Hand-over after the visit to the agricultural college's field station.

They want an unmanned tracked carrier that takes instruments along crop rows and over rough ground, so that students stop trampling the plots. It must find its position and run the college's own navigation software. Other stations will buy too: plan for 20 a year.

What they need:

- Payload 30 kg, in a crate 300 mm long and 400 mm wide that stands on top.
- To fit the van bay: at most 1,150 mm long, 900 wide and 560 high, and no more than 85 kg without payload, for their ramp.
- At least 200 mm clear under the body when it stands loaded, and no more than 10 kPa mean ground pressure, because the soil is often wet.
- At least 0.75 m/s on the level. It must climb a 20° bank loaded, and stay there with the power off.
- It will come nose first off 100 mm kerbs with its load on. The tracks must stay on.
- 24 V, to suit their chargers, and three hours of mixed work, which they put at 240 W on average.
- Rain, mud and dust, on days up to 30 °C.
- Anyone beside it, or the supervisor at a distance, must be able to stop it. Releasing the stop must not set it moving.

The station has a bench, a vice and hand tools, and no mechanic. They expect to change a track themselves, and to take one side off for repair without opening the electronics.

Cost: we should build it for 9,000 euros or less, bought parts included. We're a sheet-metal and machining shop. There's no money for moulds or dies, and we have only one welder, whose hours are already short.

# The design

**What the field asks of the drive**

I size for the limit: 85 kg plus 30 kg, 115 kg in all. On 20° the slope pulls 115 × 9.81 × sin 20° = 386 N, or 193 N a track. The belt runs at 84 mm radius on the sprocket, so holding takes 16.2 N m a side.

Ground pressure sets the track. With 630 mm between the first and last ground wheels and belts 120 mm wide, the mean is 1,128 N / (2 × 630 × 120 mm²) = 7.5 kPa.

**Layout choices**

| Question | Chosen | Rejected, and why |
|---|---|---|
| Sprocket height | Axle 380 mm up, drives inside the hull | At rear-wheel height (120 mm) the gearbox, whose motor flange reaches 85 mm below its output, would hang 35 mm off the ground |
| Reducer | Worm, motor lengthwise | In line across the hull, motor, brake and encoder take 213 of the 265 mm half width. The housing flange takes 22 more, leaving 30 for a reducer |
| Ground wheels | Sprung end arms, balanced middle pair | Wheels fixed to the frame are cheaper, but pass a kerb's blow straight to the hull |
| Idler | Sliding head on a spring | A screw-set idler can't take up the 75 mm of belt freed when all wheels reach their stops |
| Wheels | Turned discs | A mould at, say, 8,000 euros adds 400 euros to each robot in the first year |

**Turning the tracks, and holding them still**

Each side has a 350 W, 24 V motor: 1.1 N m × 30 × 0.7 = 23 N m at the sprocket, against 16.2 for the slope. The rest is for rolling drag. At 3,000 rpm the sprocket turns at 100 rpm, about 0.88 m/s.

This worm can be driven backwards, so a spring-applied brake sits on each motor: 0.6 × 30 = 18 N m, before worm friction helps.

The gearbox alone locates the stainless shaft endwise. The outer 6004 bearing floats 1.5 mm each way, which absorbs the welded hull's error. Standing belt tension loads the sprocket with only 2 × 540 × sin 25° = 456 N.

**Keeping the belt on its teeth**

Peak torque is 40 N m, a pull of 476 N. I hold the belt at 540 N so that the run leaving the sprocket doesn't go slack. The top run pulls the idler back almost level and the lower run at 54°, so the spring needs 540 × (0.99 + 0.59) = 850 N. At 10.8 N/mm, a 204 mm spring fitted at 125 mm gives that.

The head moves 45 mm forward, which takes up 78 mm of belt when all wheels are at their stops, and 35 mm back. When an obstacle pushes an idler right back, its spring absorbs (850 + 1,230) / 2 × 0.035 = 36 J. The loaded robot carries 45 J at full speed. A flat wall, though, meets the lamps after about 3 mm of that travel, so they must be set back or guarded.

**Arms that carry weight and belt pull**

The front and rear shocks are 40 N/mm because their arms resist the belt as well as the weight. Through the levers that is 12 and 15 N/mm at the wheels. The front wheel rises 57 mm before its bumper touches, the rear wheel 48 mm. The two middle arms share one pin and one 12 N/mm shock, so lifting one wheel presses the other down. Each can rise 42 mm to a rubber buffer.

For the kerb, half the weight falling 100 mm brings 56 J. Loaded, the nose sits about 10 mm lower, which leaves the front wheels 47 mm and their shocks 20.5. The springs take 2 × ½ × 40 × 20.5² N mm = 17 J above their standing load. Dampers and bumpers must take the rest, so the side plates are arched over the front axle to let the bumper squeeze. Whether they can take 39 J has still to be worked out.

**One welded piece, two bolted track units**

Welding is scarce, so only the hull is welded. Tabs and notches set its rim for the welder. Each track frame is two 4 mm plates, 56 mm apart, on screwed pins. It hangs on two Ø30 bars through the hull. If one bar carried a whole side at 2 g, 1,128 N × 72 mm bends it at the hull wall to 31 MPa. Its Ø15.4 spigot, tapped M10, would see 1,128 × 32 N mm / 295 mm³ = 122 MPa if the clamped shoulder beside it gave no help. The kerb is worse: half the weight at 6.3 g, on wheels 59 mm ahead of the front bar, puts 2,050 N on each of its ends, so 56 and 222 MPa. Weld and fatigue must be checked at that load before release.

No track-frame or arm screw clamps paint: seats are masked, since paint would creep and loosen them.

| Pieces | Material | Process, and what it asks |
|---|---|---|
| Hull, cover, crate rails, trays, baffle | 5052-H32, 1 to 2.5 mm | Laser and fold; inside radius one thickness, corner reliefs |
| Side plates, arm cheeks | 6061-T6, 4 and 5 mm | Laser; pin holes reamed in jigs |
| Wheel discs | HDPE | Turned from rod slices |
| Sprockets | UHMW polyethylene (listed as HDPE, to be corrected) | Milled from plate; steel sleeves carry the bolts' clamp force |
| Wheel hubs, housings, cross bars | 6061-T6 | Turned |
| Axles, pivot and eye pins, drive shafts | Stainless 303 | Turned; keyseats milled |
| Frame pins for shocks and guide bars | 42CrMo4 | Turned, zinc-plated |
| Bushes, guide bars | Acetal, runs dry | Turned; milled |
| Seals | EPDM, NBR | Laser-cut sheet |

Tracks, gearmotors, brakes, shocks, springs, bearings, battery and electronic units are bought. None justifies its own tooling at this volume.

**Holding the crate**

Loose on the deck, the 30 kg crate could slide off on a bank or kerb and hit someone. So a folded rail stands along each side of it. The rails' ends turn in before and behind the crate, with 2 mm of play. Two 25 mm webbing straps, supplied with the robot, pass over it and through slots in the rails; their loose ends are tucked in, away from the belts. Six of the cover's screws hold the rails to standoffs in the hull's rim.

On a kerb the loaded nose falls 147 mm, counting the 47 mm that its wheels rise: 147 / 47 = 3.1 g on average and, on springs, about 6.3 g at the peak. That is 30 × 9.81 × 6.3 = 1,850 N. Most of it presses the crate onto the deck, but with the nose 9° down, 290 N pushes it forward. Each front ear takes 145 N at 14 mm, which bends it to 95 MPa. For the rebound I allow 2 g upward: 590 N on six screws, or 98 N each, 10.5 mm from the hull's wall. Over 28 mm of its length, that bends the rim to 35 MPa.

**Air in, rain out**

At rated pull each motor draws 18 × 24 = 432 W and the sprocket delivers 241 W. Two drives shed 382 W, and electronics add about 45 W. I estimate that two tail fans move 75 m³/h, which carries 25 W/K: a 17 K rise if the air took all the heat. The hull's skin sheds part of it, so I expect about 12 K, or 16 K in the sun: 46 °C on a 30 °C day.

Air enters by slots in the front slope. A pan beneath them sheds rain towards the nose, and the floor has six drains.

**Stopping and wiring**

The stop button, radio receiver and a ready relay lie in series with the contactor coil, the brakes and the controller's enable. A separate start button must be pressed after any stop. A 60 A fuse, the isolator and the contactor lie in the 6 mm² positive lead from the battery; motor leads are 4 mm². Leads run through clips on both sides of the battery. None crosses a moving joint.

Three hours at 240 W take 720 Wh. A 30 Ah battery would hold just that when new, so this one has 40 Ah: 24 × 40 × 0.8 = 768 Wh, with a fifth in reserve. It is 120 mm high, and the highest lead above it passes about 20 mm under the cover.

**Building and mending it**

1. Clinch the fasteners, weld and coat the hull.
2. Build the gearmotors on the bench and fit them from inside.
3. Build arms, tensioner and inner wheels on the inner plate, and hang it on the bars.
4. Add sprocket, outer plate and outer wheels.
5. Run the tension nuts in, lay on the track, run them back and lock them.
6. Fit trays, harness and battery, test the stop circuit, close the cover, and screw the crate rails down with it.

A window in the inner plate gives a spanner access to the tension nuts. A track unit comes off with the cover shut.

**Check against the brief**

| Target | Verdict |
|---|---|
| 1,150 × 900 × 560 mm | Met: 1,040 with the idlers fully forward (995 standing), 803 over wheel screws, 533 over the crate rails |
| 85 kg | To be weighed: the parts, roughly added up without the leads, come to about 76 kg |
| 30 kg crate, 300 × 400 mm | The 351 mm flat deck holds it, between two rails and under two straps. Sag of the 2 mm cover, and rails and straps on a kerb, to be tested |
| 200 mm clear | Met: 272 mm, less 2 mm for the 11 kg by which the parts exceed the 65 kg that the springs were set for (108 N at 54 N/mm), and about 10 mm at the nose under payload (if the middle wheels took none of it, the front ones would take 189 N at 24 N/mm) |
| 10 kPa | Met: 7.5 kPa at the mass limit |
| 0.75 m/s | Met: 0.88 m/s at rated motor speed |
| Climb and hold 20° | Hold: met on torque, 18 N m against 16.2. Climb: not shown, as 23 N m leaves only 6.8 a side for rolling drag. Drag and grip on wet soil to be tested |
| 100 mm kerb, tracks stay on | Not shown: bumper energy and belt hold to be worked out, then tested |
| 24 V, three hours at 240 W | 24 V met. Three hours met on capacity: 768 Wh against 720, with a fifth of the battery in reserve. Still to be tested |
| Rain, mud, dust, 30 °C | To be tested. The vents have mesh but no dust filter, so the bare stop board must be coated or boxed |
| Stops, no restart | No restart: provided for in the circuit. Stops: not met. The one button is on the left of the rear slope, 235 mm in from the left track's edge and 565 mm in from the right's, across a moving belt from either side. Reach and radio range are to be tested. The radio's hand transmitter is listed with its receiver |
| Finds its position, runs their software | Provided for: satellite receiver, inertial unit and computer. The receiver sits lower than the deck, so reception beside a crate is to be tested |
| Track change and side removal with hand tools | Provided for; to be tried by the users |
| 20 a year, no moulds | No moulds or dies: met, as made parts are cut, folded, turned or milled. 20 a year: open until the welder's hours for 20 hulls are added up |
| 9,000 euros | Not costed; parts and shop hours must be priced before release. Bought drives and shocks, cut plates and turned discs serve it |

**Limits and open points**

- The belt wraps the sprocket by only 50°, two or three teeth. With the idler fully forward, tension falls to about 210 N, below the peak pull, so full torque there could make the belt jump. This stays open: the take-up spring must be changed for one that pulls harder at that end.
- With a 65 mm stone under the front wheel, I expect the middle wheels to ride on the belt and not press on the ground. Soil pressure there is to be worked out.
- The vents are open, so this machine isn't for wading or hosing down. The college has yet to be asked how it would wash off mud.
- Continuous rated pull empties the battery in about an hour.

**A far button**

The model that follows doesn't have this change yet, which holds up its release for any run near people.

- Each side needs a stop button that can be pressed without reaching over a belt, all wired in series. As the belts flank the whole hull, the buttons must stand out above them, so the 900 mm width and the track change have to be checked again. The arms that carry them, their gap to the moving belt and the way of their leads into the hull have still to be worked out.

design.py (build123d, millimetres) builds the pieces and their assembly, and ends with product, the parts list, where each made piece names the folder of its shop programs. Part 1 of 3:

FILE: design.py
"""MaXXII: a skid-steered field robot on two sprung rubber tracks. The nose points to -x."""
import math
from functools import cache

from build123d import *


def polar(origin, length, angle):
    return origin[0] + length * math.cos(math.radians(angle)), origin[1] + length * math.sin(math.radians(angle))


def tan(angle):
    return math.tan(math.radians(angle))


def cos(angle):
    return math.cos(math.radians(angle))


# ---- Track and wheels. Places are (x, z); a size named _V is measured outward from the track's middle plane.
TRACK_Y, TRACK_W, BELT, TREAD = 340, 120, 8, 12
LUG_V, LUG_W, LUG_H, LUG_L = 30, 12, 14, 18
WINDOW_L, WINDOW_W, LINKS = 20, 23, 76
WHEELBASE, ROAD_SPAN = 630, 208
FRONT_D, ROAD_D, REAR_D = 160, 110, 200
DISC_V, DISC_T = 38, 20
HUB_WEB, HUB_WEB_D, DISC_FLANGE_D, DISC_RECESS = 5, 20, 66, 1
DISC_BORE, DISC_PRESS, DISC_SEAT = 38, 0.08, 12  # a disc on its hub
DISC_PCD, DISC_HOLE, DISC_SINK_D, DISC_SINK = 54, 7.4, 12, 4  # four screws, sunk in the disc's hidden face
DISC_SHOULDER_D, DISC_SHOULDER_L, DISC_THREAD_L = 7, DISC_SEAT - DISC_SINK, 7  # DIN 923 M5
IDLER = (-460, 300)
FRONT_WHEEL = (-WHEELBASE / 2, BELT + TREAD + FRONT_D / 2)
ROAD_WHEELS = [(way * ROAD_SPAN / 2, BELT + TREAD + ROAD_D / 2) for way in (-1, 1)]
REAR_WHEEL = (WHEELBASE / 2, BELT + TREAD + REAR_D / 2)
SPROCKET = (45, 380)
TEETH, ROOT_D, TIP_D, SPROCKET_T, TOOTH_ROOT, TOOTH_TIP = 17, 160, 188, 20, 15, 5
TRACK_WHEELS = [(SPROCKET, ROOT_D / 2), (IDLER, FRONT_D / 2), (FRONT_WHEEL, FRONT_D / 2), (REAR_WHEEL, REAR_D / 2)]

# ---- Bearings (bore, outside, width, over the inner ring)
WHEEL_BEARING = (15, 28, 7, 19.2)  # 6902-2RS, two in each hub
SHAFT_BEARING = (20, 42, 12, 27)  # 6004-2RS
SEAL = (25, 35, 7)  # DIN 3760

# ---- Side plates
PLATE_V, PLATE_T, ARCH_Z = 28, 4, 130
PLATE_NOSE = [(-408, 335, 25), (-408, 268, 15)]  # behind the idler
FRONT_ARCH = [(-349, 164, 8), (-322, 191, 12), (-296, 165, 20)]  # behind the front wheel: its axle rises into it as the shock's bumper is squeezed
PLATE_OUTLINE = [(-383, 370, 12), *PLATE_NOSE, (-358, 262, 12), *FRONT_ARCH, (-280, 162, 60), (-186, 112, 25), (-152, ARCH_Z, 25),
                 (-100, ARCH_Z, 30), (-10, 82, 50), (95, ARCH_Z, 30), (138, ARCH_Z, 20), (176, 96, 25), (226, 94, 20),
                 (268, 198, 15), (138, 320, 120), (62, 456, 52), (-112, 358, 90), (-288, 378, 300)]  # x, z, corner radius
INNER_OUTLINE = PLATE_OUTLINE[1:-3] + [(66, 452, 46), (-66, 334, 90), (-345, 352, 40)]
PLATE_WINDOWS = [[(-296, 292, 12), (-296, 188, 10), (-215, 188, 15), (-150, 296, 10)],
                 [(-110, 296, 10), (-155, 210, 20), (-140, 170, 12), (115, 180, 15), (118, 272, 10), (86, 272, 8), (72, 240, 15), (-28, 240, 15),
                  (-40, 296, 8)]]  # they open onto the tensioner's nuts and the shocks' collars
MOUNTS = [(-256, 324), (130, 298)]
POST = (143, 148)
HOUSING_PILOT, PILOT_PLAY, MOUNT_HOLE = 50, 0.05, 16
# No screw clamps paint: every face of a plate or cheek under a shoulder, spacer or head is masked to bare metal, 1 mm wider than what bears on it
BARE_MARGIN, HEAD_M5, FLANGE_M6, FLANGE_M8, HEAD_M10, MOUNT_SLEEVE_D = 1, 8.5, 13.6, 17.8, 17.5, 24

# ---- Suspension
FRONT_PIVOT, BOGIE_PIVOT, REAR_PIVOT = (-185, 150), (0, 130), (180, 135)
CHEEK_T, NARROW, WIDE = 5, 20, 32  # a cheek, and the two gaps between an arm's cheeks
PIN_D, PIN_SPIGOT, BUSH_D, BUSH_FLANGE, BUSH_PRESS, BUSH_PLAY, END_PLAY = 18, 12, 22, 26, 0.08, 0.2, 0.3
THRUST_WASHER = (18, 25, 1)  # DIN 988: bore, outside, thickness
AXLE_BODY_D, SPACER_D, BUFFER_D, BUFFER_L = 20, 19, 26, 12
AXLE_V = DISC_V + 2 * WHEEL_BEARING[2] + HUB_WEB
SHOCK_L, STROKE, EYE_D, EYE_W, SHOCK_SEAT = 190, 50, 15, 19.6, 25
SHOCK_SPIGOT, SHOCK_RING_D, BUMPER_L, BUMP = 9, 19, 14, 10  # the rubber bumper takes the last BUMP of the stroke
SHOCK_SHUT = SHOCK_L - STROKE + BUMP
COIL_D, COILS, COIL_FREE = 34, 9, 130
COIL_WIRE = {"front": 6, "middle": 4.5, "rear": 6}
COIL_RATE = {"front": 40, "middle": 12, "rear": 40}  # N/mm; the end arms bear the track's pull as well as the weight
PRELOAD = {"front": 280, "middle": 12, "rear": 80}  # newtons at full length
SAG = {"front": 14, "middle": 10, "rear": 10}  # at 65 kg, with 540 N in the tracks; the empty robot, at about 76 kg, stands 2 mm lower
SHOCK_FITTED = {which: SHOCK_L - sag for which, sag in SAG.items()}
FRONT_LEVER, REAR_LEVER, HORN_H = (75, 90), (85, 55), 51  # length and angle; height over the pivot
FRONT_LEAN, REAR_LEAN = 18, 160  # of each shock, from its arm's eye
FRONT_EYE, REAR_EYE = polar(FRONT_PIVOT, *FRONT_LEVER), polar(REAR_PIVOT, *REAR_LEVER)
FRONT_ANCHOR = polar(FRONT_EYE, SHOCK_FITTED["front"], FRONT_LEAN)
REAR_ANCHOR = polar(REAR_EYE, SHOCK_FITTED["rear"], REAR_LEAN)
HORNS = [(BOGIE_PIVOT[0] + way * SHOCK_FITTED["middle"] / 2, BOGIE_PIVOT[1] + HORN_H) for way in (-1, 1)]

# ---- Tensioner: the idler's head slides on the side plates, and floats on a spring that holds the track tighter than the drive can pull (476 N).
# The spring takes up what the arms give, and lets the idler recoil. A nut on the bolt through it ends the take-up, and is run in to slacken the track.
GUIDE, GUIDE_L, GUIDE_H, GUIDE_PITCH, SLOT_W, SLIDE_PLAY = (-363, 289), 80, 32, 52, 20, 0.2
TAKE_UP, RECOIL = 45, 35  # the head's travel: forward it takes up 78 mm of belt, of which all wheels at their stops give 75; back it absorbs 36 J
LOWER_RAIL, UPPER_RAIL, TAIL_RAIL = 17, 32, 11  # beside the head's slot; the tail passes under the front mount
SPRING_BLOCK, BLOCK_L, BLOCK_H, BLOCK_SCREWS = (-462, 248), 16, 48, 32  # under the axle, so that the spring's couple cancels the track's
TAKE_UP_D, TAKE_UP_WIRE, TAKE_UP_COILS, TAKE_UP_FREE, TAKE_UP_FITTED = 34, 5, 16, 204, 125  # 10.8 N/mm: 850 N standing, 370 run out, 1230 recoiled
SEAT_D, SEAT_T, PLUNGER_D, PLUNGER_L, PLUNGER_NECK, PLUNGER_THREAD = 40, 3, 28, 80, 4, 24
NUT_BLOCK_D, NUT_FLAT, NUT_FLAT_L, SEAT_TUBE_D, SEAT_TUBE_L, SEAT_SPIGOT_L = 24, 8, SEAT_D + 2, 17, 24, 6
TENSION_BOLT, BLOCK_HOLE, BOLT_CLEAR, TENSION_NUT_H, LOCK_NUT_H = 240, 12.2, 13.5, 10.8, 6  # M12
SPRING_X = SPRING_BLOCK[0] + BLOCK_L / 2 + PLUNGER_NECK + SEAT_T  # the spring's front end
NUT_BLOCK = (SPRING_X + TAKE_UP_FITTED + SEAT_T + NUT_FLAT, SPRING_BLOCK[1])
GUIDE_PINS = [(GUIDE[0] + way * GUIDE_PITCH / 2, GUIDE[1]) for way in (-1, 1)]

# ---- Hull
HULL_Y, END_Y, CHEEK_ANGLE, WALL = 268, 205, 30, 2.5
NOSE_X, TAIL_X, FLOOR_Z, DECK_Z = -548, 320, 272, 505
DECK_X, FRONT_SLOPE, REAR_SLOPE, COVER_T = (-265, 86), 16, 32, 2
RIM_W, GASKET_T, GASKET_GAP, GASKET_W, SCREW_INSET = 22, 5, 3.5, 18, 13
RIM_DROP, RIM_SEAM = COVER_T + GASKET_GAP, -160
RIM_TABS, TAB_W = (-422, -200, -120, 185), 12
SIDE_SCREWS = [(-264, 442), (-412, 399)]
CHEEK_L = (HULL_Y - END_Y) / tan(CHEEK_ANGLE)
VENT_PITCH, VENT_L = 46, 36
VENT_ROWS = [(32, 8, 13), (68, 8, 8), (224, 10, 8), (262, 10, 13)]  # up the slope from the nose, slots, slot width
LAMP_Y, LAMP_Z, BEZEL_D, BEZEL_H, LENS_D, LAMP_HOLE, LAMP_SCREWS = 130, 347, 90, 6, 54, 60, 76
SEAL_T, SEAL_FITTED = 1, 0.8
STOP_BUTTON, PANEL_HOLE = (182, -165), 22.5  # (x, y) on the rear slope
GNSS = (225, 0)
CRATE, CRATE_X, CRATE_PLAY = (300, 400), -90, 2  # the payload's length and width, and its middle between the cover's deck screws
RAIL_L, RAIL_H, RAIL_EAR, STRAP_SLOT, STRAP_X = 314, 28, 25, (30, 6), 75
BAR_D, BAR_SPIGOT_D, BAR_SPIGOT_L = 30, 15.4, 20
TAIL_Z, ISOLATOR_Y, ISOLATOR_HOLE, ISOLATOR_SCREWS, CHARGE_Y, ANTENNA_Y, START_Y = 316, 82, 36, 54, 8, (-32, -76), -116
# Two fans on the tail draw 75 m3/h in by the cover's vents, past electronics, battery and drives: at the rated pull the bay stays 12 K over the outside air, 16 K in the sun.
FAN_Y, FAN_Z, FAN_SIZE, FAN_T, FAN_SCREWS, FAN_BORE, FAN_HUB = 168, 314, 60, 25, 50, 58, 28  # 60 mm fan frame
GRILLE_D, GRILLE_SLOTS, GRILLE_SLOT_W, GRILLE_PITCH = 56, 9, 4, 6.5  # too narrow for a finger
HOOD_SIZE, HOOD_T, HOOD_LIFT = 68, 2, 12
BAFFLE_POSTS = [(along, y) for along in (105, 190) for y in (-170, 170)]
DRAINS = [(x, y) for x in (NOSE_X + 14, TAIL_X - 14) for y in (-180, 0, 180)]

# ---- Drive
GEAR_RATIO, WORM_DROP, GEARBOX_HALF, GEARBOX_PILOT, GEARBOX_PCD = 30, 40, 36.5, 60, 75  # size 040 worm gearbox
OUTPUT_D, OUTPUT_HALF, MOTOR_FACE = 18, 39, 70
MOTOR_FLANGE, MOTOR_PCD, MOTOR_PILOT, MOTOR_SHAFT = 90, 104, 83, 12  # 90 mm motor frame
MOTOR_D, MOTOR_L, ENCODER_D, ENCODER_L = 84, 165, 46, 22
BRAKE_D, BRAKE_L, BRAKE_FLANGE_D, BRAKE_FLANGE_T, BRAKE_PCD, STUB_D, STUB_FLAT = 64, 26, 78, 3, 71, 8, 3
DRIVE_FLANGE_D, DRIVE_FLANGE_L, DRIVE_TUBE_D, DRIVE_GASKET_T, DRIVE_GASKET_FITTED = 92, 22, 56, 0.5, 0.4
GEARBOX_Y = HULL_Y - WALL - DRIVE_GASKET_FITTED - DRIVE_FLANGE_L - GEARBOX_HALF
HUB_V, HUB_FLANGE_D, HUB_FLANGE_T, HUB_PILOT, HUB_PCD, CLAMP_T, BOLT_SLEEVE_D = -26, 72, 12, 40, 56, 3, 9
SHAFT_BEARING_V, KEY, KEY_L = 26.5, 6, 36  # DIN 6885 A keys
END_FLOAT = 1.5  # each way, of the track unit on the drive, which only the gearbox locates endwise
CAP_D, CAP_H, CAP_PCD, CAP_LIP = 80, 10, 66, 3

# ---- Trays and electrics: places are (x, y)
TRAY_T, STANDOFF_L, STANDOFF_THREAD = 2, 12, 9.5
TRAY_Z = FLOOR_Z + STANDOFF_L + TRAY_T
FRONT_TRAY, BATTERY_TRAY, REAR_TRAY = (-478, -285, 190), (-238, 110, 86), (150, 272, 195)  # from x, to x, half width
BATTERY, BATTERY_SIZE, PAD_L, PAD_T, PAD_FITTED, STRAP_W = (-42, 0), (250, 160, 120), 60, 6, 4, 50
STRAP_FEET = [(BATTERY[0] + way * (BATTERY_SIZE[0] / 2 + 18), y) for way in (-1, 1) for y in (-14, 14)]
BATTERY_TOP = TRAY_Z + PAD_FITTED + BATTERY_SIZE[2]
SEATS = {"front": TRAY_Z, "battery": TRAY_Z, "rear": TRAY_Z, "strap": BATTERY_TOP + PAD_FITTED + TRAY_T}  # the tops of the sheets that carry units
TRAY_SCREWS = {"front": [(x, y) for x in (FRONT_TRAY[0] + 10, FRONT_TRAY[1] - 10) for y in (-172, 0, 172)],
               "battery": [(BATTERY_TRAY[0] + 10, 0), *STRAP_FEET],
               "rear": [(x, y) for x in (REAR_TRAY[0] + 10, REAR_TRAY[1] - 10) for y in (-178, 178)]}
UNITS = {"Motor controller": ("front", (-380, -95), (140, 140, 34), (120, 120)),
         "Computer": ("front", (-380, 105), (150, 120, 56), (120, 90)),
         "Converter": ("battery", (-205, -52), (56, 50, 26), (40, 0)),
         "Inertial unit": ("battery", (-205, 52), (56, 42, 24), (40, 0)),
         "Radio stop": ("rear", (205, -10), (70, 46, 24), (50, 0)),
         "Contactor": ("rear", (205, 65), (66, 54, 56), (48, 0)),
         "Charge fuse": ("strap", (-30, 0), (64, 20, 20), (40, 0)),
         "Tap fuses": ("rear", (205, 109), (64, 24, 20), (48, 0)),
         "Fuse holder": ("rear", (205, 140), (70, 28, 22), (54, 0))}  # seat, place, size, screw pattern
BOARD, BOARD_SIZE, BOARD_T, BOARD_HOLES, BOARD_LIFT = (211, -104), (110, 120), 1.6, (100, 110), 10
BOARD_PLUGS = {"J1": (-24, 51), "J2": (4, 51), "J3": (28, 51), "J4": (32, -51), "J5": (-46, 32), "J6": (-46, 12), "J7": (-46, -6), "J8": (-46, -30),
               "J9": (-30, -51), "J10": (-14, -51), "J11": (47, -26), "J12": (8, -51), "J13": (49, 30), "J14": (49, 41)}
PLUG_H = 10
CLIPS = [(x, y) for y in (-120, 120) for x in (-150, 50)]
WALL_CLIP_L, WALL_CLIP_EYE = 18, 12.5  # from the wall

LEAD_IN = 0.4  # on both mouths of each reamed hole
CLEAR = {3: 3.4, 4: 4.5, 5: 5.5, 6: 6.6, 8: 9, 10: 11}
PITCH = {3: 0.5, 4: 0.7, 5: 0.8, 6: 1, 8: 1.25, 10: 1.5, 12: 1.75}
CLINCH_HOLE, CLINCH_D = 5.4, 7.9  # M4 self-clinching nut
STANDOFF_D = {3: 4.2, 4: 7.1, 5: 7.1}
ON_BASE = (Align.CENTER, Align.CENTER, Align.MIN)
UNDER_TOP = (Align.CENTER, Align.CENTER, Align.MAX)


# ---------------------------------------------------------------- sketches that several pieces share
def offset_from(origin, point):
    return point[0] - origin[0], point[1] - origin[1]


def rounded(corners):
    """A polygon through (x, y, corner radius)."""
    with BuildSketch() as outline:
        with BuildLine():
            Polyline(*[c[:2] for c in corners], close=True)
        make_face()
        for x, y, radius in corners:
            if radius:
                fillet(outline.vertices().sort_by_distance((x, y, 0))[0], radius)
    face = outline.face()
    return face if face.normal_at().Z > 0 else -face


def normals(circles):
    """The outward direction of each straight of a band round circles (centre, radius), listed anticlockwise."""
    return [math.degrees(math.atan2(b[1] - a[1], b[0] - a[0]) - math.acos((ra - rb) / math.dist(a, b)))
            for (a, ra), (b, rb) in zip(circles, circles[1:] + circles[:1])]


def band(circles, grow=0):
    """The area inside a band drawn taut round those circles."""
    ways = normals(circles)
    with BuildSketch() as area:
        with BuildLine():
            for k, (centre, radius) in enumerate(circles):
                following, next_radius = circles[(k + 1) % len(circles)]
                CenterArc(centre, radius + grow, ways[k - 1], (ways[k] - ways[k - 1]) % 360)
                Line(polar(centre, radius + grow, ways[k]), polar(following, next_radius + grow, ways[k]))
        make_face()
    return area.face()


def strip(middle, thick):
    """The section of a bent sheet about its middle line; the inside radius is one thickness."""
    ways = [math.degrees(math.atan2(b[1] - a[1], b[0] - a[0])) for a, b in zip(middle, middle[1:])]
    turns = [0, *((b - a + 180) % 360 - 180 for a, b in zip(ways, ways[1:])), 0]
    left, right = [[(*polar(p, hand * thick / 2 / cos(turn / 2), way + turn / 2 + 90), turn and (thick if turn * hand > 0 else 2 * thick))
                    for p, way, turn in zip(middle, ways[:1] + ways, turns)] for hand in (1, -1)]
    return rounded(right + left[::-1])


def turned(outline):
    """A solid of revolution about z from (diameter, z, chamfer); a negative chamfer is a radius."""
    with BuildPart() as solid:
        with BuildSketch(Plane.XZ) as section:
            with BuildLine():
                Polyline(*[(c[0] / 2, c[1]) for c in outline], close=True)
            make_face()
            for d, z, *edge in outline:
                if edge:
                    corner = section.vertices().sort_by_distance((d / 2, z, 0))[0]
                    chamfer(corner, edge[0]) if edge[0] > 0 else fillet(corner, -edge[0])
        revolve(axis=Axis.Z)
    return solid.part


def grid(size):
    return sorted({(i * size[0] / 2, j * size[1] / 2) for i in (-1, 1) for j in (-1, 1)})


def bolt_circle(diameter, count=4, start=45):
    return [polar((0, 0), diameter / 2, start + k * 360 / count) for k in range(count)]


# ---------------------------------------------------------------- hull, drawn where it stands
def roof_line(drop, x0=NOSE_X - 20, x1=TAIL_X + 20):
    """The side view of a surface that lies drop below the cover's top."""
    front, rear, z = DECK_X[0] + drop * tan(FRONT_SLOPE / 2), DECK_X[1] - drop * tan(REAR_SLOPE / 2), DECK_Z - drop
    return [(x0, z - (front - x0) * tan(FRONT_SLOPE)), (front, z), (rear, z), (x1, z - (x1 - rear) * tan(REAR_SLOPE))]


def roof_plane(x, y=0, drop=0):
    """That surface's plane at (x, y), its x running aft."""
    _, (front, z), (rear, _), _ = roof_line(drop)
    angle = FRONT_SLOPE if x < front else -REAR_SLOPE if x > rear else 0
    return Plane((x, y, z + (x - (front if x < front else rear)) * tan(angle)), (1, 0, tan(angle)), (-tan(angle), 0, 1))


def plan(inset):
    """The hull from above, inset from its skin: the corners on the +y side, from nose to tail."""
    end, side = END_Y - inset * tan(45 - CHEEK_ANGLE / 2), CHEEK_L + inset * tan(CHEEK_ANGLE / 2)
    return [(NOSE_X + inset, end), (NOSE_X + side, HULL_Y - inset), (TAIL_X - side, HULL_Y - inset), (TAIL_X - inset, end)]


def roof(drop, thick, inset, corner=2):
    """A sheet folded like the cover, its top drop below it and its edge inset from the hull's skin."""
    nose, front, rear, tail = plan(inset)
    with BuildPart() as sheet:
        with BuildSketch(Plane.XZ):
            add(strip(roof_line(drop + thick / 2), thick))
        extrude(amount=front[1], both=True)
        for end, side, slope, way in ((nose, front, FRONT_SLOPE, 1), (tail, rear, REAR_SLOPE, -1)):
            reach = (side[0] - end[0]) / cos(slope)
            with BuildSketch(roof_plane(end[0], 0, drop)):
                add(rounded([(0, -end[1], corner), (0, end[1], corner), (reach, side[1], 0), (reach, 300, 0), (-way * 80, 300, 0),
                             (-way * 80, -300, 0), (reach, -300, 0), (reach, -side[1], 0)]))
            extrude(amount=10, both=True, mode=Mode.SUBTRACT)
    return sheet.part


FRONT_FACET = roof_plane(NOSE_X)
COVER_SCREWS = ([roof_plane(NOSE_X + SCREW_INSET, y) for y in (-170, 0, 170)] + [roof_plane(TAIL_X - SCREW_INSET, y) for y in (-170, 0, 170)]
                + [roof_plane(x, way * (HULL_Y - SCREW_INSET)) for x in (-420, -235, -90, 55, 190) for way in (-1, 1)])
SEAM_GAP = 0.1


def rim_notch(x):
    """The side view of the notch that one of the rim's tabs drops into."""
    tab = roof_plane(x, 0, RIM_DROP + WALL / 2)
    reach = (TAB_W * tab.x_dir.X + WALL * abs(tab.x_dir.Z)) / 2 + SEAM_GAP
    floor = [(end, roof_plane(end, 0, RIM_DROP + WALL).origin.Z, 0) for end in (x - reach, x + reach)]
    return rounded(floor + [(x + reach, DECK_Z, 0), (x - reach, DECK_Z, 0)])


def make_tub():
    """Floor and both sides. The welds that fill the rim's notches and the bend reliefs at the corners aren't drawn"""
    nose, front, rear, tail = plan(WALL + SEAM_GAP)
    relief = HULL_Y - 3.5 * WALL
    back = (front[1] - relief) / tan(CHEEK_ANGLE)
    seat = roof_line(COVER_T, front[0], rear[0])
    with BuildPart() as tub:
        with BuildSketch(Plane.YZ.offset(front[0])):
            y, z = HULL_Y - WALL / 2, FLOOR_Z + WALL / 2
            add(strip([(-y, DECK_Z), (-y, z), (y, z), (y, DECK_Z)], WALL))
        extrude(amount=rear[0] - front[0])
        with BuildSketch(Plane.XZ):
            add(rounded([(front[0], FLOOR_Z - 1, 0), (rear[0], FLOOR_Z - 1, 0), (*seat[3], 0), (*seat[2], COVER_T), (*seat[1], COVER_T), (*seat[0], 0)]))
        extrude(amount=HULL_Y + 1, both=True, mode=Mode.INTERSECT)
        with BuildSketch(Plane.XY.offset(FLOOR_Z)):
            for end, side, way in ((nose, front, -1), (tail, rear, 1)):
                half = [(side[0], relief, 0), (side[0] + way * back, relief, 0), (*end, WALL)]
                add(rounded(half + [(x, -y, r) for x, y, r in half[::-1]]))
        extrude(amount=WALL)
        with BuildSketch(Plane.XY.offset(FLOOR_Z)):
            with Locations(*[p for screws in TRAY_SCREWS.values() for p in screws]):
                Circle(STANDOFF_D[4] / 2)
            with Locations(*DRAINS):
                Circle(3)
        extrude(amount=WALL, mode=Mode.SUBTRACT)
        with BuildSketch(Plane.XZ), Locations(*SIDE_SCREWS):
            Circle(CLEAR[4] / 2)
        with BuildSketch(Plane.XZ):
            add([rim_notch(x) for x in RIM_TABS])
            with Locations(SPROCKET):
                Circle(DRIVE_TUBE_D / 2 + 0.15)
                with Locations(*bolt_circle(GEARBOX_PCD)):
                    Circle(CLEAR[6] / 2)
            with Locations(*MOUNTS):
                Circle(BAR_D / 2 + 0.15)
        extrude(amount=HULL_Y + 1, both=True, mode=Mode.SUBTRACT)
    return tub.part


def end_wall(way):
    """The nose (-1) or the tail (1) with its two cheeks, whose top edges climb to the sides."""
    end, side = plan(WALL / 2)[:2] if way < 0 else plan(WALL / 2)[:1:-1]
    along = Vector(side[0] - end[0], side[1] - end[1]).normalized()
    length = math.dist(end, side) - WALL / 2 * tan(CHEEK_ANGLE / 2)
    tip = Vector(end) + along * length
    low = roof_plane(end[0] + way * WALL / 2, 0, COVER_T).origin.Z
    high = roof_plane(tip.X + way * WALL / 4, 0, COVER_T).origin.Z
    with BuildPart() as wall:
        with BuildSketch(Plane.XY.offset(FLOOR_Z)):
            add(strip([(tip.X, -tip.Y), (end[0], -end[1]), end, (tip.X, tip.Y)], WALL))
        extrude(amount=low - FLOOR_Z)
        for hand in (-1, 1):
            run = Vector(along.X, hand * along.Y)
            with BuildSketch(Plane((end[0], hand * end[1], low), run, run.cross(Vector(0, 0, 1)))):
                Polygon((1.5 * WALL, 0), (length, 0), (length, high - low), align=None)
            extrude(amount=WALL / 2, both=True)
    return wall.part


def make_nose():
    with BuildPart() as nose:
        add(end_wall(-1))
        with BuildSketch(Plane.YZ.offset(NOSE_X)):
            with Locations((-LAMP_Y, LAMP_Z), (LAMP_Y, LAMP_Z)):
                Circle(LAMP_HOLE / 2)
                with Locations(*bolt_circle(LAMP_SCREWS)):
                    Circle(CLINCH_HOLE / 2)
        extrude(amount=WALL, mode=Mode.SUBTRACT)
    return nose.part


def make_tail():
    with BuildPart() as tail:
        add(end_wall(1))
        with BuildSketch(Plane.YZ.offset(TAIL_X)):
            with Locations((ISOLATOR_Y, TAIL_Z)):
                Circle(ISOLATOR_HOLE / 2)
                with Locations(*grid((ISOLATOR_SCREWS, 0))):
                    Circle(CLEAR[4] / 2)
            with Locations(*[(y, TAIL_Z) for y in (CHARGE_Y, *ANTENNA_Y, START_Y)]):
                Circle(PANEL_HOLE / 2)
            with Locations((-FAN_Y, FAN_Z), (FAN_Y, FAN_Z)):
                with Locations(*grid((FAN_SCREWS, FAN_SCREWS))):
                    Circle(CLEAR[4] / 2)
                for k in range(GRILLE_SLOTS):
                    rise = (k - (GRILLE_SLOTS - 1) / 2) * GRILLE_PITCH
                    with Locations((0, rise)):
                        SlotOverall(round(math.sqrt(GRILLE_D ** 2 - 4 * rise ** 2)), GRILLE_SLOT_W)
        extrude(amount=-WALL, mode=Mode.SUBTRACT)
    return tail.part


def rim(way):
    """One half of the ledge inside the walls that carries the gasket and the cover's standoffs; four tabs set its height and place for the welding."""
    with BuildPart() as half:
        add(roof(RIM_DROP, WALL, WALL + SEAM_GAP, WALL))
        add(roof(RIM_DROP, WALL, WALL + RIM_W, 8), mode=Mode.SUBTRACT)
        with Locations(*[roof_plane(x, way * (HULL_Y - WALL), RIM_DROP + WALL / 2) for x in RIM_TABS for way in (-1, 1)]):
            Box(TAB_W, 2 * WALL, WALL)
        with Locations(*COVER_SCREWS):
            Hole(STANDOFF_D[5] / 2, 10)
        split(bisect_by=Plane((RIM_SEAM + way * SEAM_GAP / 2, 0, 0), z_dir=(way, 0, 0)))
    return half.part


def make_front_rim():
    return rim(-1)


def make_rear_rim():
    return rim(1)


def make_gasket():
    """Drawn at its free thickness; the cover squeezes it by 30%."""
    with BuildPart() as tape:
        add(roof(RIM_DROP - GASKET_T, GASKET_T, SCREW_INSET - GASKET_W / 2))
        add(roof(RIM_DROP - GASKET_T, GASKET_T, SCREW_INSET + GASKET_W / 2), mode=Mode.SUBTRACT)
        with Locations(*COVER_SCREWS):
            Hole(STANDOFF_D[5] / 2 + 0.4, 10)
    return tape.part


def make_cover():
    with BuildPart() as cover:
        add(roof(0, COVER_T, 0, 2 * WALL))
        with BuildSketch(FRONT_FACET):
            for along, count, width in VENT_ROWS:
                with Locations((along, 0)), GridLocations(0, VENT_PITCH, 1, count):
                    SlotOverall(VENT_L, width, rotation=90)
            with Locations(*BAFFLE_POSTS):
                Circle(STANDOFF_D[4] / 2)
        extrude(amount=-COVER_T, mode=Mode.SUBTRACT)
        with Locations(*COVER_SCREWS):
            Hole(CLEAR[5] / 2, 10)
        with Locations(roof_plane(*STOP_BUTTON), roof_plane(*GNSS)):
            Hole(PANEL_HOLE / 2, 10)
    return cover.part


def on_deck(plane):
    """Whether a cover screw also holds a crate rail."""
    return DECK_X[0] < plane.origin.X < DECK_X[1]


def make_crate_rail():
    """A channel along one side of the crate, drawn about the crate's middle on the deck.
    Ears at the ends of its inner lip stop the crate fore and aft, and the straps pass through its outer lip"""
    end, inner, outer, low = CRATE[0] / 2 + CRATE_PLAY + WALL / 2, CRATE[1] / 2 + CRATE_PLAY + WALL / 2, HULL_Y - 3, 3 * WALL
    with BuildPart() as rail:
        with BuildSketch(Plane.YZ.offset(-RAIL_L / 2)):
            add(strip([(inner, RAIL_H), (inner, WALL / 2), (outer, WALL / 2), (outer, RAIL_H)], WALL))
        extrude(amount=RAIL_L)
        with Locations((-end, inner, 0), (end, inner, 0)):
            Box(4 * WALL, 4 * WALL, 3 * RAIL_H, mode=Mode.SUBTRACT)
        with BuildSketch(Plane.XY.offset(low)):
            for way in (-1, 1):
                add(strip([(way * end, inner - RAIL_EAR), (way * end, inner), (way * (end - RAIL_EAR), inner)], WALL))
        extrude(amount=RAIL_H - low)
        with BuildSketch(Plane.XZ.offset(-outer)), Locations((-STRAP_X, RAIL_H / 2), (STRAP_X, RAIL_H / 2)):
            SlotOverall(*STRAP_SLOT)
        extrude(amount=WALL, both=True, mode=Mode.SUBTRACT)
        with Locations(*[(plane.origin.X - CRATE_X, plane.origin.Y) for plane in COVER_SCREWS if on_deck(plane) and plane.origin.Y > 0]):
            Hole(CLEAR[5] / 2)
    return rail.part


# ---------------------------------------------------------------- track, wheels and side plates: sketched in (x, z), thick along the axles
def track_stations():
    """A place on the belt's inner face for each half link: the point, and the outward direction there."""
    ways, runs = normals(TRACK_WHEELS), []
    for k, (centre, radius) in enumerate(TRACK_WHEELS):
        following, next_radius = TRACK_WHEELS[(k + 1) % len(TRACK_WHEELS)]
        runs.append((math.radians((ways[k] - ways[k - 1]) % 360) * (radius + BELT / 2), centre, radius, ways[k - 1], True))
        runs.append((math.dist(polar(centre, radius, ways[k]), polar(following, next_radius, ways[k])), centre, radius, ways[k], False))
    step, stations = sum(run[0] for run in runs) / LINKS / 2, []
    for n in range(2 * LINKS):
        s = n * step
        for length, centre, radius, way, bent in runs:
            if s <= length:
                way += bent * math.degrees(s / (radius + BELT / 2))
                stations.append((polar(polar(centre, radius, way), 0 if bent else s, way + 90), way))
                break
            s -= length
    return stations


def make_track():
    """An endless corded rubber belt: sprocket windows and guide lugs inside, chevron blocks outside."""
    places = [Location((*point, 0), (0, 0, way)) for point, way in track_stations()]
    with BuildPart() as tread:
        with BuildSketch(Plane.YZ.offset(2)):
            Rectangle(8, 26)
            for hand in (-1, 1):
                add(rounded([(-13, hand * 17, 0), (1, hand * 17, 0), (15, hand * (TRACK_W / 2 - 1), 0), (1, hand * (TRACK_W / 2 - 1), 0)]))
        extrude(amount=BELT + TREAD)
    with BuildPart() as lugs:
        with BuildSketch(*[Plane.XY.offset(hand * LUG_V) for hand in (-1, 1)]):
            Polygon((2, LUG_L / 2), (-LUG_H, LUG_L / 4), (-LUG_H, -LUG_L / 4), (2, -LUG_L / 2), align=None)
        extrude(amount=LUG_W / 2, both=True)
    with BuildPart() as track:
        extrude(band(TRACK_WHEELS, BELT) - band(TRACK_WHEELS), TRACK_W / 2, both=True)
        with Locations(*places[1::2]):
            add(tread.solids() + lugs.solids())
        extrude(band(TRACK_WHEELS, 3 * BELT + TREAD) - band(TRACK_WHEELS, BELT + TREAD), TRACK_W, both=True, mode=Mode.SUBTRACT)
        with Locations(*places[::2]):
            Box(3 * BELT, WINDOW_L, WINDOW_W, mode=Mode.SUBTRACT)
    return track.part


DISC_SCREWS = bolt_circle(DISC_PCD)


def make_wheel_hub():
    """A bearing is pressed in from each face, and the web between them centres their spacer. The barrel centres the disc, and the flange is tapped for its screws."""
    seat, barrel, near, far = WHEEL_BEARING[1] - 0.01, DISC_BORE + DISC_PRESS, WHEEL_BEARING[2], WHEEL_BEARING[2] + HUB_WEB
    top, shoulder = DISC_T - DISC_RECESS, seat - 3
    with BuildPart() as hub:
        add(turned([(seat, 0, 0.5), (barrel, 0, 0.8), (barrel, DISC_SEAT), (DISC_FLANGE_D, DISC_SEAT, 0.3), (DISC_FLANGE_D, top, 0.3), (seat, top, 0.5), (seat, far), (shoulder, far),
                    (shoulder - 1, far - 0.5), (HUB_WEB_D, far - 0.5), (HUB_WEB_D, near + 0.5), (shoulder - 1, near + 0.5), (shoulder, near), (seat, near)]))
        with Locations(*DISC_SCREWS):
            Hole(5 / 2)
    return hub.part


def wheel(diameter):
    """One disc of a wheel. Its screws tighten on their shoulders, metal to metal, so it stays shut in between their heads and the hub's flange however it warms or creeps."""
    recess = DISC_FLANGE_D + 0.6
    with BuildPart() as disc:
        add(turned([(DISC_BORE, 0, 0.5), (diameter, 0, 1.5), (diameter, DISC_T, 1.5), (recess, DISC_T, DISC_RECESS), (recess, DISC_SEAT), (DISC_BORE, DISC_SEAT, 0.8)]))
        with Locations(*DISC_SCREWS):
            Hole(DISC_HOLE / 2)
            Cylinder(DISC_SINK_D / 2, DISC_SINK, align=ON_BASE, mode=Mode.SUBTRACT)
    return disc.part


def make_front_wheel():
    return wheel(FRONT_D)


def make_road_wheel():
    return wheel(ROAD_D)


def make_rear_wheel():
    return wheel(REAR_D)


PLATE_PINS = [FRONT_PIVOT, BOGIE_PIVOT, REAR_PIVOT, POST]
ANCHORS = [FRONT_ANCHOR, REAR_ANCHOR]
OUTER_PLATE_FITS = [(p, PIN_SPIGOT) for p in (*PLATE_PINS, NUT_BLOCK)] + [(p, SHOCK_SPIGOT) for p in ANCHORS + GUIDE_PINS]
INNER_PLATE_FITS = OUTER_PLATE_FITS + [(p, MOUNT_HOLE) for p in MOUNTS]
PILOT_FIT = (SPROCKET, HOUSING_PILOT)
CAP_SCREWS = [polar(SPROCKET, CAP_PCD / 2, 45 + 90 * k) for k in range(4)]
# What bears on a plate, as (place, diameter): on the face toward the other plate, and on the face away from it
PLATE_SHOULDERS = ([(p, THRUST_WASHER[1]) for p in PLATE_PINS] + [(p, SHOCK_RING_D) for p in ANCHORS + GUIDE_PINS] + [(NUT_BLOCK, NUT_BLOCK_D)]
                   + [(p, MOUNT_SLEEVE_D) for p in MOUNTS])
PLATE_HEADS = [(p, FLANGE_M8) for p in (*PLATE_PINS, NUT_BLOCK)] + [(p, FLANGE_M6) for p in ANCHORS + GUIDE_PINS]
INNER_PLATE_SEATS = {"toward": PLATE_SHOULDERS, "away": PLATE_HEADS + [(p, BAR_D) for p in MOUNTS]}
OUTER_PLATE_SEATS = {"toward": PLATE_SHOULDERS + [(p, HEAD_M5) for p in CAP_SCREWS], "away": PLATE_HEADS + [(p, HEAD_M10) for p in MOUNTS] + [(SPROCKET, CAP_D)]}


def plate(outline, thick, fits, holes=(), windows=()):
    """A flat plate about z = 0; fits (reamed or milled, and chamfered) and holes are (place, diameter)."""
    with BuildPart() as part:
        with BuildSketch():
            add(outline)
            for place, diameter in [*fits, *holes]:
                with Locations(place):
                    Circle(diameter / 2, mode=Mode.SUBTRACT)
            for window in windows:
                add(window, mode=Mode.SUBTRACT)
        extrude(amount=thick / 2, both=True)
        chamfer([e for e in part.edges().filter_by(GeomType.CIRCLE) if any(math.dist(tuple(e.arc_center)[:2], p) < 0.01 and abs(e.radius - d / 2) < 0.01 for p, d in fits)], LEAD_IN)
    return part.part


def make_outer_plate():
    screws = [(p, CLEAR[5]) for p in CAP_SCREWS] + [(p, CLEAR[10]) for p in MOUNTS]
    return plate(rounded(PLATE_OUTLINE), PLATE_T, [*OUTER_PLATE_FITS, PILOT_FIT], screws)


def make_inner_plate():
    return plate(rounded(INNER_OUTLINE), PLATE_T, [*INNER_PLATE_FITS, PILOT_FIT], windows=map(rounded, PLATE_WINDOWS))


def make_bearing_housing():
    """The bright round housing on the outer plate, in which the shaft's bearing floats; z = 0 is the face that bears on the plate."""
    floor, seat, pilot = SHAFT_BEARING_V - END_FLOAT - PLATE_V - PLATE_T, SHAFT_BEARING[1], HOUSING_PILOT - PILOT_PLAY
    with BuildPart() as housing:
        add(turned([(36, floor - CAP_LIP), (pilot, floor - CAP_LIP, 1), (pilot, 0), (CAP_D, 0, 0.5), (CAP_D, CAP_H, 1.5),
                    (seat, CAP_H, 0.8), (seat, floor), (36, floor)]))
        with Locations(*bolt_circle(CAP_PCD)):
            Hole(5 / 2)
    return housing.part


def make_lamp():
    """A flush LED work lamp; z = 0 bears on its seal."""
    with BuildPart() as lamp:
        add(turned([(0, -34), (LAMP_HOLE - 1, -34, 4), (LAMP_HOLE - 1, 0), (BEZEL_D, 0), (BEZEL_D, BEZEL_H - 2, -1.5), (LENS_D + 10, BEZEL_H - 2),
                    (LENS_D + 6, BEZEL_H), (LENS_D, BEZEL_H), (LENS_D, 2), (0, 2)]))
        with Locations((0, 0, -34)):
            Cylinder(5, 6, align=UNDER_TOP)
        with Locations(*bolt_circle(LAMP_SCREWS)):
            Hole(CLEAR[4] / 2)
    return lamp.part


def flat_seal(outline, bore, holes=(), hole=CLEAR[4], thick=SEAL_T):
    with BuildPart() as seal:
        with BuildSketch():
            add(outline)
            Circle(bore / 2, mode=Mode.SUBTRACT)
            for place in holes:
                with Locations(place):
                    Circle(hole / 2, mode=Mode.SUBTRACT)
        extrude(amount=thick)
    return seal.part


def make_lamp_seal():
    return flat_seal(Circle(BEZEL_D / 2 - 0.5), LAMP_HOLE, bolt_circle(LAMP_SCREWS))


def make_panel_seal():
    return flat_seal(Circle(15), PANEL_HOLE)


def make_lamp_lens():
    with BuildPart() as lens:
        with BuildSketch(Plane.XZ):
            with BuildLine():
                Polyline((0, BEZEL_H + 2), (0, 2), (LENS_D / 2, 2), (LENS_D / 2, BEZEL_H - 1))
                TangentArc((0, BEZEL_H + 2), (LENS_D / 2, BEZEL_H - 1), tangent=(1, 0))
            make_face()
        revolve(axis=Axis.Z)
    return lens.part


STOP_TRAVEL, START_TRAVEL = 4, 3


def make_stop_switch():
    """A latching 22 mm stop switch; z = 0 bears on its seal."""
    with BuildPart() as switch:
        add(turned([(0, -42), (20, -42, 1), (20, -16), (22, -16), (22, 0), (30, 0), (30, 14, 1), (12.2, 14), (12.2, 4), (16.2, 4), (16.2, -STOP_TRAVEL), (0, -STOP_TRAVEL)]))
    return switch.part


def make_stop_cap():
    with BuildPart() as cap:
        add(turned([(0, 0), (16, 0), (16, 4), (12, 4), (12, 19), (40, 19, 1), (40, 32, -8), (0, 32)]))
    return cap.part


def make_start_switch():
    """A 22 mm push button that springs back; z = 0 bears on its seal."""
    return turned([(0, -30), (20, -30, 1), (20, -14), (22, -14), (22, 0), (30, 0), (30, 8, 1), (14.2, 8), (14.2, 4), (16.2, 4), (16.2, -START_TRAVEL), (0, -START_TRAVEL)])


def make_start_cap():
    return turned([(0, 0), (16, 0), (16, 4), (14, 4), (14, 9, 0.5), (0, 9)])


# ---------------------------------------------------------------- suspension, all of it behind the side plates
def cheek_fits(pivot, eye, axle):
    return [((0, 0), BUSH_D), (offset_from(pivot, eye), SHOCK_SPIGOT), (offset_from(pivot, axle), WHEEL_BEARING[0])]


ROOT_FITS, BOGIE_FITS, REAR_FITS = cheek_fits(FRONT_PIVOT, FRONT_EYE, FRONT_WHEEL), cheek_fits(BOGIE_PIVOT, HORNS[0], ROAD_WHEELS[0]), cheek_fits(REAR_PIVOT, REAR_EYE, REAR_WHEEL)
HEAD_FITS = [(offset_from(GUIDE, IDLER), WHEEL_BEARING[0])]
HEAD_SCREWS = [offset_from(GUIDE, (SPRING_BLOCK[0], SPRING_BLOCK[1] + z)) for _, z in grid((0, BLOCK_SCREWS))]
HEAD_SEAT_D = BLOCK_SCREWS + 2  # two such discs cover the spring block's whole side
SLOT_L, SLOT_X = GUIDE_L + TAKE_UP + RECOIL + 1, (TAKE_UP - RECOIL + 1) / 2 + SLIDE_PLAY / 2  # its front end stops the recoil
CHEEK_SEATS = {BUSH_D: BUSH_FLANGE, SHOCK_SPIGOT: EYE_D, WHEEL_BEARING[0]: AXLE_BODY_D}  # the widest thing that bears on a cheek round each of its holes


def make_root_cheek():
    """One side of the front arm."""
    (pivot, _), (eye, _), (axle, _) = ROOT_FITS
    return plate(band([(pivot, 22), (eye, 13), (axle, 18)]), CHEEK_T, ROOT_FITS, windows=[rounded([(-28, -3, 6), (-16, 48, 6), (-102, -32, 6)])])


def make_head_cheek():
    """One side of the idler's sliding head, about the middle of the guide."""
    ((x, z), _), (block, _) = HEAD_FITS[0], HEAD_SCREWS[0]
    tail, low, high, foot = SLOT_X + SLOT_L / 2 + 16, -SLOT_W / 2 - LOWER_RAIL, SLOT_W / 2 + UPPER_RAIL, HEAD_SCREWS[0][1] - 11
    ledge, heel = SLOT_W / 2 + TAIL_RAIL, block + 11
    outline = rounded([(tail, low, 16), (tail, ledge, 14), (tail - 44, ledge, 40), (tail - 84, high, 40), (x - 4, high, 30), (x - 21, z + 8, 24), (block - 12, foot, 10), (heel, foot, 10),
                       (heel, low, 2)])
    with BuildSketch() as slot, Locations((SLOT_X, 0)):
        SlotOverall(SLOT_L, SLOT_W)
    return plate(outline, CHEEK_T, HEAD_FITS, [(p, CLEAR[8]) for p in HEAD_SCREWS], [slot.sketch])


def make_bogie_cheek():
    """A bell crank from the pivot down to a road wheel and up to the shock; turned over for the rear arm."""
    (pivot, _), (horn, _), (axle, _) = BOGIE_FITS
    knee = (-68, -36)
    with BuildSketch() as outline:
        add([band([(pivot, 19), (axle, 17)]), band([(horn, 13), (knee, 17)])])
        fillet(outline.vertices().sort_by_distance((*knee, 0))[:2], 12)
    return plate(outline.sketch, CHEEK_T, BOGIE_FITS)


def make_rear_cheek():
    (pivot, _), (eye, _), (axle, _) = REAR_FITS
    return plate(band([(pivot, 22), (axle, 18), (eye, 13)]), CHEEK_T, REAR_FITS, windows=[rounded([(27, 0, 6), (108, -9, 6), (49, 52, 6)])])


def make_guide_bar():
    """It sits on two pins between the side plates; the head's slots run dry on its tongues."""
    with BuildPart() as bar:
        Box(GUIDE_L, GUIDE_H, WIDE - 2 * SLIDE_PLAY)
        with BuildSketch():
            SlotOverall(GUIDE_L - SLIDE_PLAY, SLOT_W - SLIDE_PLAY)
        extrude(amount=PLATE_V - SLIDE_PLAY, both=True)
        with Locations(*grid((GUIDE_PITCH, 0))):
            Hole(EYE_D / 2)
    return bar.part


def make_spring_block():
    """Stands between the head's cheeks; the tension bolt clamps the plunger to it."""
    with BuildPart() as block:
        Box(BLOCK_L, BLOCK_H, WIDE)
        with Locations(*grid((0, BLOCK_SCREWS))):
            Hole(8 / 2)
        with Locations(Plane.YZ):
            Hole(BLOCK_HOLE / 2)
    return block.part


def make_plunger():
    """The spring's front seat, at z = 0, and the guide that keeps it from buckling; its neck is tapped for the tension bolt."""
    neck = -SEAT_T - PLUNGER_NECK
    return turned([(12, neck, 0.3), (PLUNGER_D, neck, 0.5), (PLUNGER_D, -SEAT_T), (SEAT_D, -SEAT_T, 0.3), (SEAT_D, 0, 0.3), (PLUNGER_D, 0), (PLUNGER_D, PLUNGER_L, 2),
                   (BOLT_CLEAR, PLUNGER_L, 0.3), (BOLT_CLEAR, neck + PLUNGER_THREAD), (12, neck + PLUNGER_THREAD)])


def make_spring_seat():
    """The spring's rear seat, at z = 0. Its tube lies in the nut block, clears the bolt's thread, and holds the tension nut out where a spanner reaches it."""
    end = SEAT_T + SEAT_TUBE_L
    return turned([(BOLT_CLEAR, -SEAT_SPIGOT_L, 0.3), (PLUNGER_D, -SEAT_SPIGOT_L, 1), (PLUNGER_D, 0), (SEAT_D, 0, 0.3), (SEAT_D, SEAT_T, 0.3), (SEAT_TUBE_D - 0.1, SEAT_T),
                   (SEAT_TUBE_D - 0.1, end, 0.3), (BOLT_CLEAR, end, 0.3)])


def trunnion():
    """The nut block as it leaves the lathe; its end holes will open into the cross hole."""
    return frame_pin(NUT_BLOCK_D, 8)


def make_nut_block():
    """A trunnion between the side plates, with a flat and a cross hole for the spring's seat."""
    with BuildPart() as block:
        add(trunnion())
        with Locations((-NUT_FLAT, 0)):
            Box(NUT_BLOCK_D, NUT_BLOCK_D, NUT_FLAT_L, align=(Align.MAX, Align.CENTER, Align.CENTER), mode=Mode.SUBTRACT)
        with Locations(Plane.YZ):
            Hole(SEAT_TUBE_D / 2)
    return block.part


def stud(body, gap, spigot, half, thread, depth, run_on=4):
    """A shouldered pin with a spigot and a tapped hole at each end, drilled run_on deeper; with no depth it is tapped through."""
    end = [(body, gap / 2, 0.3), (spigot, gap / 2), (spigot, half, 0.4), (thread, half, 0.3)]
    if depth:
        drill = thread - PITCH[thread] + 0.05
        end += [(thread, half - depth), (drill, half - depth), (drill, half - depth - run_on), (0, half - depth - run_on - drill / 2 * tan(31))]
    return turned([(d, -z, *edge) for d, z, *edge in end[::-1]] + end)


def axle(gap):
    return stud(AXLE_BODY_D, gap, WHEEL_BEARING[0] - 0.02, AXLE_V - 0.5, 8, 18)


def make_narrow_axle():
    return axle(NARROW)


def make_wide_axle():
    return axle(WIDE)


def frame_pin(body, run_on=4):
    return stud(body, 2 * PLATE_V, PIN_SPIGOT - 0.04, PLATE_V + PLATE_T - 0.5, 8, 18, run_on)


def make_pivot_pin():
    return frame_pin(PIN_D - BUSH_PLAY)


def make_anchor_pin():
    return stud(EYE_D - 0.06, 2 * PLATE_V, SHOCK_SPIGOT - 0.04, PLATE_V + PLATE_T - 0.5, 6, 14)


def make_wide_eye_pin():
    return stud(EYE_D - 0.06, WIDE, SHOCK_SPIGOT - 0.04, WIDE / 2 + CHEEK_T - 0.5, 6, 0)


def make_narrow_eye_pin():
    return stud(EYE_D - 0.06, NARROW, SHOCK_SPIGOT - 0.04, NARROW / 2 + CHEEK_T - 0.5, 6, 0)


def sleeve(bore, outside, length):
    return turned([(bore, 0, 0.3), (outside, 0, 0.3), (outside, length, 0.3), (bore, length, 0.3)])


def make_long_spacer():
    return sleeve(WHEEL_BEARING[0] + 0.2, SPACER_D, DISC_V - NARROW / 2 - CHEEK_T)


def make_short_spacer():
    return sleeve(WHEEL_BEARING[0] + 0.2, SPACER_D, DISC_V - WIDE / 2 - CHEEK_T)


def make_bearing_spacer():
    return sleeve(WHEEL_BEARING[0] + 0.2, SPACER_D, HUB_WEB)


def make_anchor_ring():
    return sleeve(EYE_D + 0.2, SHOCK_RING_D, PLATE_V - NARROW / 2)


def make_eye_ring():
    return sleeve(EYE_D + 0.2, SHOCK_RING_D, (WIDE - NARROW) / 2)


def make_buffer():
    return sleeve(0.97 * SPACER_D, BUFFER_D, BUFFER_L)


def make_pivot_bush():
    """Acetal, which runs without grease. z = 0 is the cheek's outer face; the flange takes the thrust against a steel washer on the side plate."""
    flange = PLATE_V - THRUST_WASHER[2] - WIDE / 2 - CHEEK_T - END_PLAY
    return turned([(PIN_D, -CHEEK_T, 0.3), (BUSH_D + BUSH_PRESS, -CHEEK_T, 0.5), (BUSH_D + BUSH_PRESS, 0), (BUSH_FLANGE, 0, 0.3), (BUSH_FLANGE, flange, 0.3), (PIN_D, flange, 0.3)])

def make_thrust_washer():
    bore, outside, thick = THRUST_WASHER
    return turned([(bore, 0), (outside, 0), (outside, thick), (bore, thick)])


def make_bogie_sleeve():
    """The pivot of the inner bogie arm; its ends run between the outer arm's bushes."""
    end = [(BUSH_FLANGE, NARROW / 2, 0.3), (BUSH_D + BUSH_PRESS, NARROW / 2), (BUSH_D + BUSH_PRESS, WIDE / 2 - END_PLAY, 0.5), (PIN_D, WIDE / 2 - END_PLAY, 0.3)]
    return turned([(d, -z, *edge) for d, z, *edge in end[::-1]] + end)


def make_mount_sleeve():
    """Keeps the side plates apart under a mounting bolt; it hangs on the cross bar's spigot."""
    socket, depth, length = BAR_SPIGOT_D + 0.1, BAR_SPIGOT_L - PLATE_T + 2, 2 * PLATE_V
    return turned([(socket, 0, 0.5), (MOUNT_SLEEVE_D, 0, 0.3), (MOUNT_SLEEVE_D, length, 0.3), (CLEAR[10], length, 0.5), (CLEAR[10], depth), (socket, depth)])


BAR_HALF, BAR_THREAD = TRACK_Y - PLATE_V - PLATE_T, 40


def make_cross_bar():
    """Runs through the hull from one track unit to the other, and carries each on a spigot until its bolts are in."""
    tip = BAR_HALF + BAR_SPIGOT_L
    end = [(BAR_D, BAR_HALF), (BAR_SPIGOT_D, BAR_HALF), (BAR_SPIGOT_D, tip, 1), (10, tip, 0.3), (10, tip - BAR_THREAD), (8.5, tip - BAR_THREAD), (8.5, tip - BAR_THREAD - 5), (0, tip - BAR_THREAD - 7.5)]
    return turned([(d, -z, *edge) for d, z, *edge in end[::-1]] + end)


# A coil-over shock, 190 x 50: z runs from the body's eye to the rod's, and both eyes lie along y.
SHOCK_TUBE_D, SHOCK_TUBE_L, PISTON_TOP, PISTON_T, COLLAR_T, COIL_SEAT = 26, 104, 96, 6, 6, 4
ROD_SHOULDER = SHOCK_SHUT - SHOCK_TUBE_L - BUMPER_L  # from the rod's eye to the bumper


def shock_eye():
    with BuildPart() as eye:
        with BuildSketch(Plane.XZ):
            Circle(11)
            Rectangle(16, 20, align=(Align.CENTER, Align.MIN))
            Circle(EYE_D / 2, mode=Mode.SUBTRACT)
        extrude(amount=EYE_W / 2, both=True)
    return eye.part


def make_shock_body():
    low = PISTON_TOP - PISTON_T - STROKE
    with BuildPart() as body:
        add(turned([(0, 17), (SHOCK_TUBE_D, 17, 2), (SHOCK_TUBE_D, SHOCK_TUBE_L, 1), (8.06, SHOCK_TUBE_L), (8.06, PISTON_TOP), (20.06, PISTON_TOP), (20.06, low), (0, low)]))
        add(shock_eye())
    return body.part


def make_shock_rod():
    """Rod, piston and spring seat about the rod's eye."""
    top = PISTON_TOP - SHOCK_L
    with BuildPart() as rod:
        add(turned([(0, top - PISTON_T), (20, top - PISTON_T), (20, top), (8, top), (8, -ROD_SHOULDER), (27, -ROD_SHOULDER, 1), (27, -SHOCK_SEAT - COIL_SEAT),
                    (40, -SHOCK_SEAT - COIL_SEAT), (40, -SHOCK_SEAT, 1), (18, -17), (0, -17)]))
        add(shock_eye().rotate(Axis.Y, 180))
    return rod.part


def make_shock_bumper():
    """The rubber bump stop on the rod; z = 0 meets the body."""
    return turned([(8, 0), (18, 0), (24, BUMPER_L / 2), (24, BUMPER_L), (8, BUMPER_L)])


def make_shock_collar():
    """The threaded ring that sets the preload; z = 0 is the spring's seat."""
    with BuildPart() as collar:
        add(turned([(SHOCK_TUBE_D, -COLLAR_T), (40, -COLLAR_T, 1), (40, 0), (SHOCK_TUBE_D, 0)]))
        with Locations((0, 0, -COLLAR_T)), PolarLocations(20, 6):
            Cylinder(2, COLLAR_T - 2, align=ON_BASE, mode=Mode.SUBTRACT)
    return collar.part


COIL_FITTED = {k: COIL_FREE - PRELOAD[k] / COIL_RATE[k] - SAG[k] for k in PRELOAD}


def coil(length, wire, mean=COIL_D, turns=COILS):
    """A compression spring as fitted, in half turns; the first and the last lie flat on their seats."""
    rise = (length - wire) / (2 * turns - 2)
    heights = [wire / 2 + rise * min(max(k - 1, 0), 2 * turns - 2) for k in range(2 * turns + 1)]
    with BuildPart() as spring:
        with BuildLine():
            for k, (low, high) in enumerate(zip(heights, heights[1:])):
                reach = mean / 2 * (-1) ** k
                TangentArc((reach, 0, low), (-reach, 0, high), tangent=(0, reach, 0))
        with BuildSketch(Plane.XZ), Locations((mean / 2, heights[0])):
            Circle(wire / 2)
        sweep()
    return spring.part


def make_front_spring():
    return coil(COIL_FITTED["front"], COIL_WIRE["front"])


def make_middle_spring():
    return coil(COIL_FITTED["middle"], COIL_WIRE["middle"])


def make_rear_spring():
    return coil(COIL_FITTED["rear"], COIL_WIRE["rear"])


def make_take_up_spring():
    return coil(TAKE_UP_FITTED, TAKE_UP_WIRE, TAKE_UP_D, TAKE_UP_COILS)


# ---------------------------------------------------------------- drive, inside the hull and between the plates
def make_sprocket():
    root = math.sqrt((ROOT_D / 2) ** 2 - (TOOTH_ROOT / 2) ** 2)
    with BuildSketch() as tooth:
        with BuildLine():
            Polyline((root, TOOTH_ROOT / 2), (root - 5, 0), (root, -TOOTH_ROOT / 2))
            RadiusArc((root, -TOOTH_ROOT / 2), (TIP_D / 2, -TOOTH_TIP / 2), -30)
            Line((TIP_D / 2, -TOOTH_TIP / 2), (TIP_D / 2, TOOTH_TIP / 2))
            RadiusArc((TIP_D / 2, TOOTH_TIP / 2), (root, TOOTH_ROOT / 2), -30)
        make_face()
    with BuildPart() as sprocket:
        with BuildSketch() as face:
            Circle(ROOT_D / 2)
            with PolarLocations(0, TEETH):
                add(tooth.sketch)
            fillet([v for v in face.vertices() if abs(Vector(v).length - ROOT_D / 2) < 1e-4], 3.5)
            Circle(HUB_PILOT / 2, mode=Mode.SUBTRACT)
            with Locations(*bolt_circle(HUB_PCD, 6, 30)):
                Circle(BOLT_SLEEVE_D / 2, mode=Mode.SUBTRACT)
        extrude(amount=SPROCKET_T / 2, both=True)
    return sprocket.part


def make_bolt_sleeve():
    """Takes a sprocket bolt's clamp force, under which the polyethylene would creep."""
    return sleeve(CLEAR[6], BOLT_SLEEVE_D - 0.05, SPROCKET_T)


def make_clamp_ring():
    with BuildPart() as ring:
        with BuildSketch():
            Circle(HUB_FLANGE_D / 2)
            Circle(HUB_PILOT / 2 + 0.25, mode=Mode.SUBTRACT)
            with Locations(*bolt_circle(HUB_PCD, 6, 30)):
                Circle(CLEAR[6] / 2, mode=Mode.SUBTRACT)
        extrude(amount=CLAMP_T)
    return ring.part


def make_hub():
    """z is measured outward from the sprocket's middle."""
    bore, face, pilot = SHAFT_BEARING[0], -SPROCKET_T / 2, SPROCKET_T / 2 + CLAMP_T + 1
    with BuildPart() as hub:
        add(turned([(bore, HUB_V, 0.4), (32, HUB_V, 0.5), (32, face - HUB_FLANGE_T), (HUB_FLANGE_D, face - HUB_FLANGE_T, 0.5), (HUB_FLANGE_D, face, 0.5), (HUB_PILOT - 0.05, face),
                    (HUB_PILOT - 0.05, pilot, 1), (30, pilot), (30, SHAFT_BEARING_V - 2), (SHAFT_BEARING[3] - 0.5, SHAFT_BEARING_V - 0.25), (SHAFT_BEARING[3] - 0.5, SHAFT_BEARING_V), (bore, SHAFT_BEARING_V, 0.3)]))
        Box(bore / 2 + 2.8, KEY, 80, align=(Align.MIN, Align.CENTER, Align.CENTER), mode=Mode.SUBTRACT)
        with Locations(*bolt_circle(HUB_PCD, 6, 30)):
            Hole(6 / 2)
    return hub.part


GEARBOX_V = GEARBOX_Y - TRACK_Y
SHAFT_ENDS = (GEARBOX_V - OUTPUT_HALF + 1, SHAFT_BEARING_V + SHAFT_BEARING[2] - 0.5)
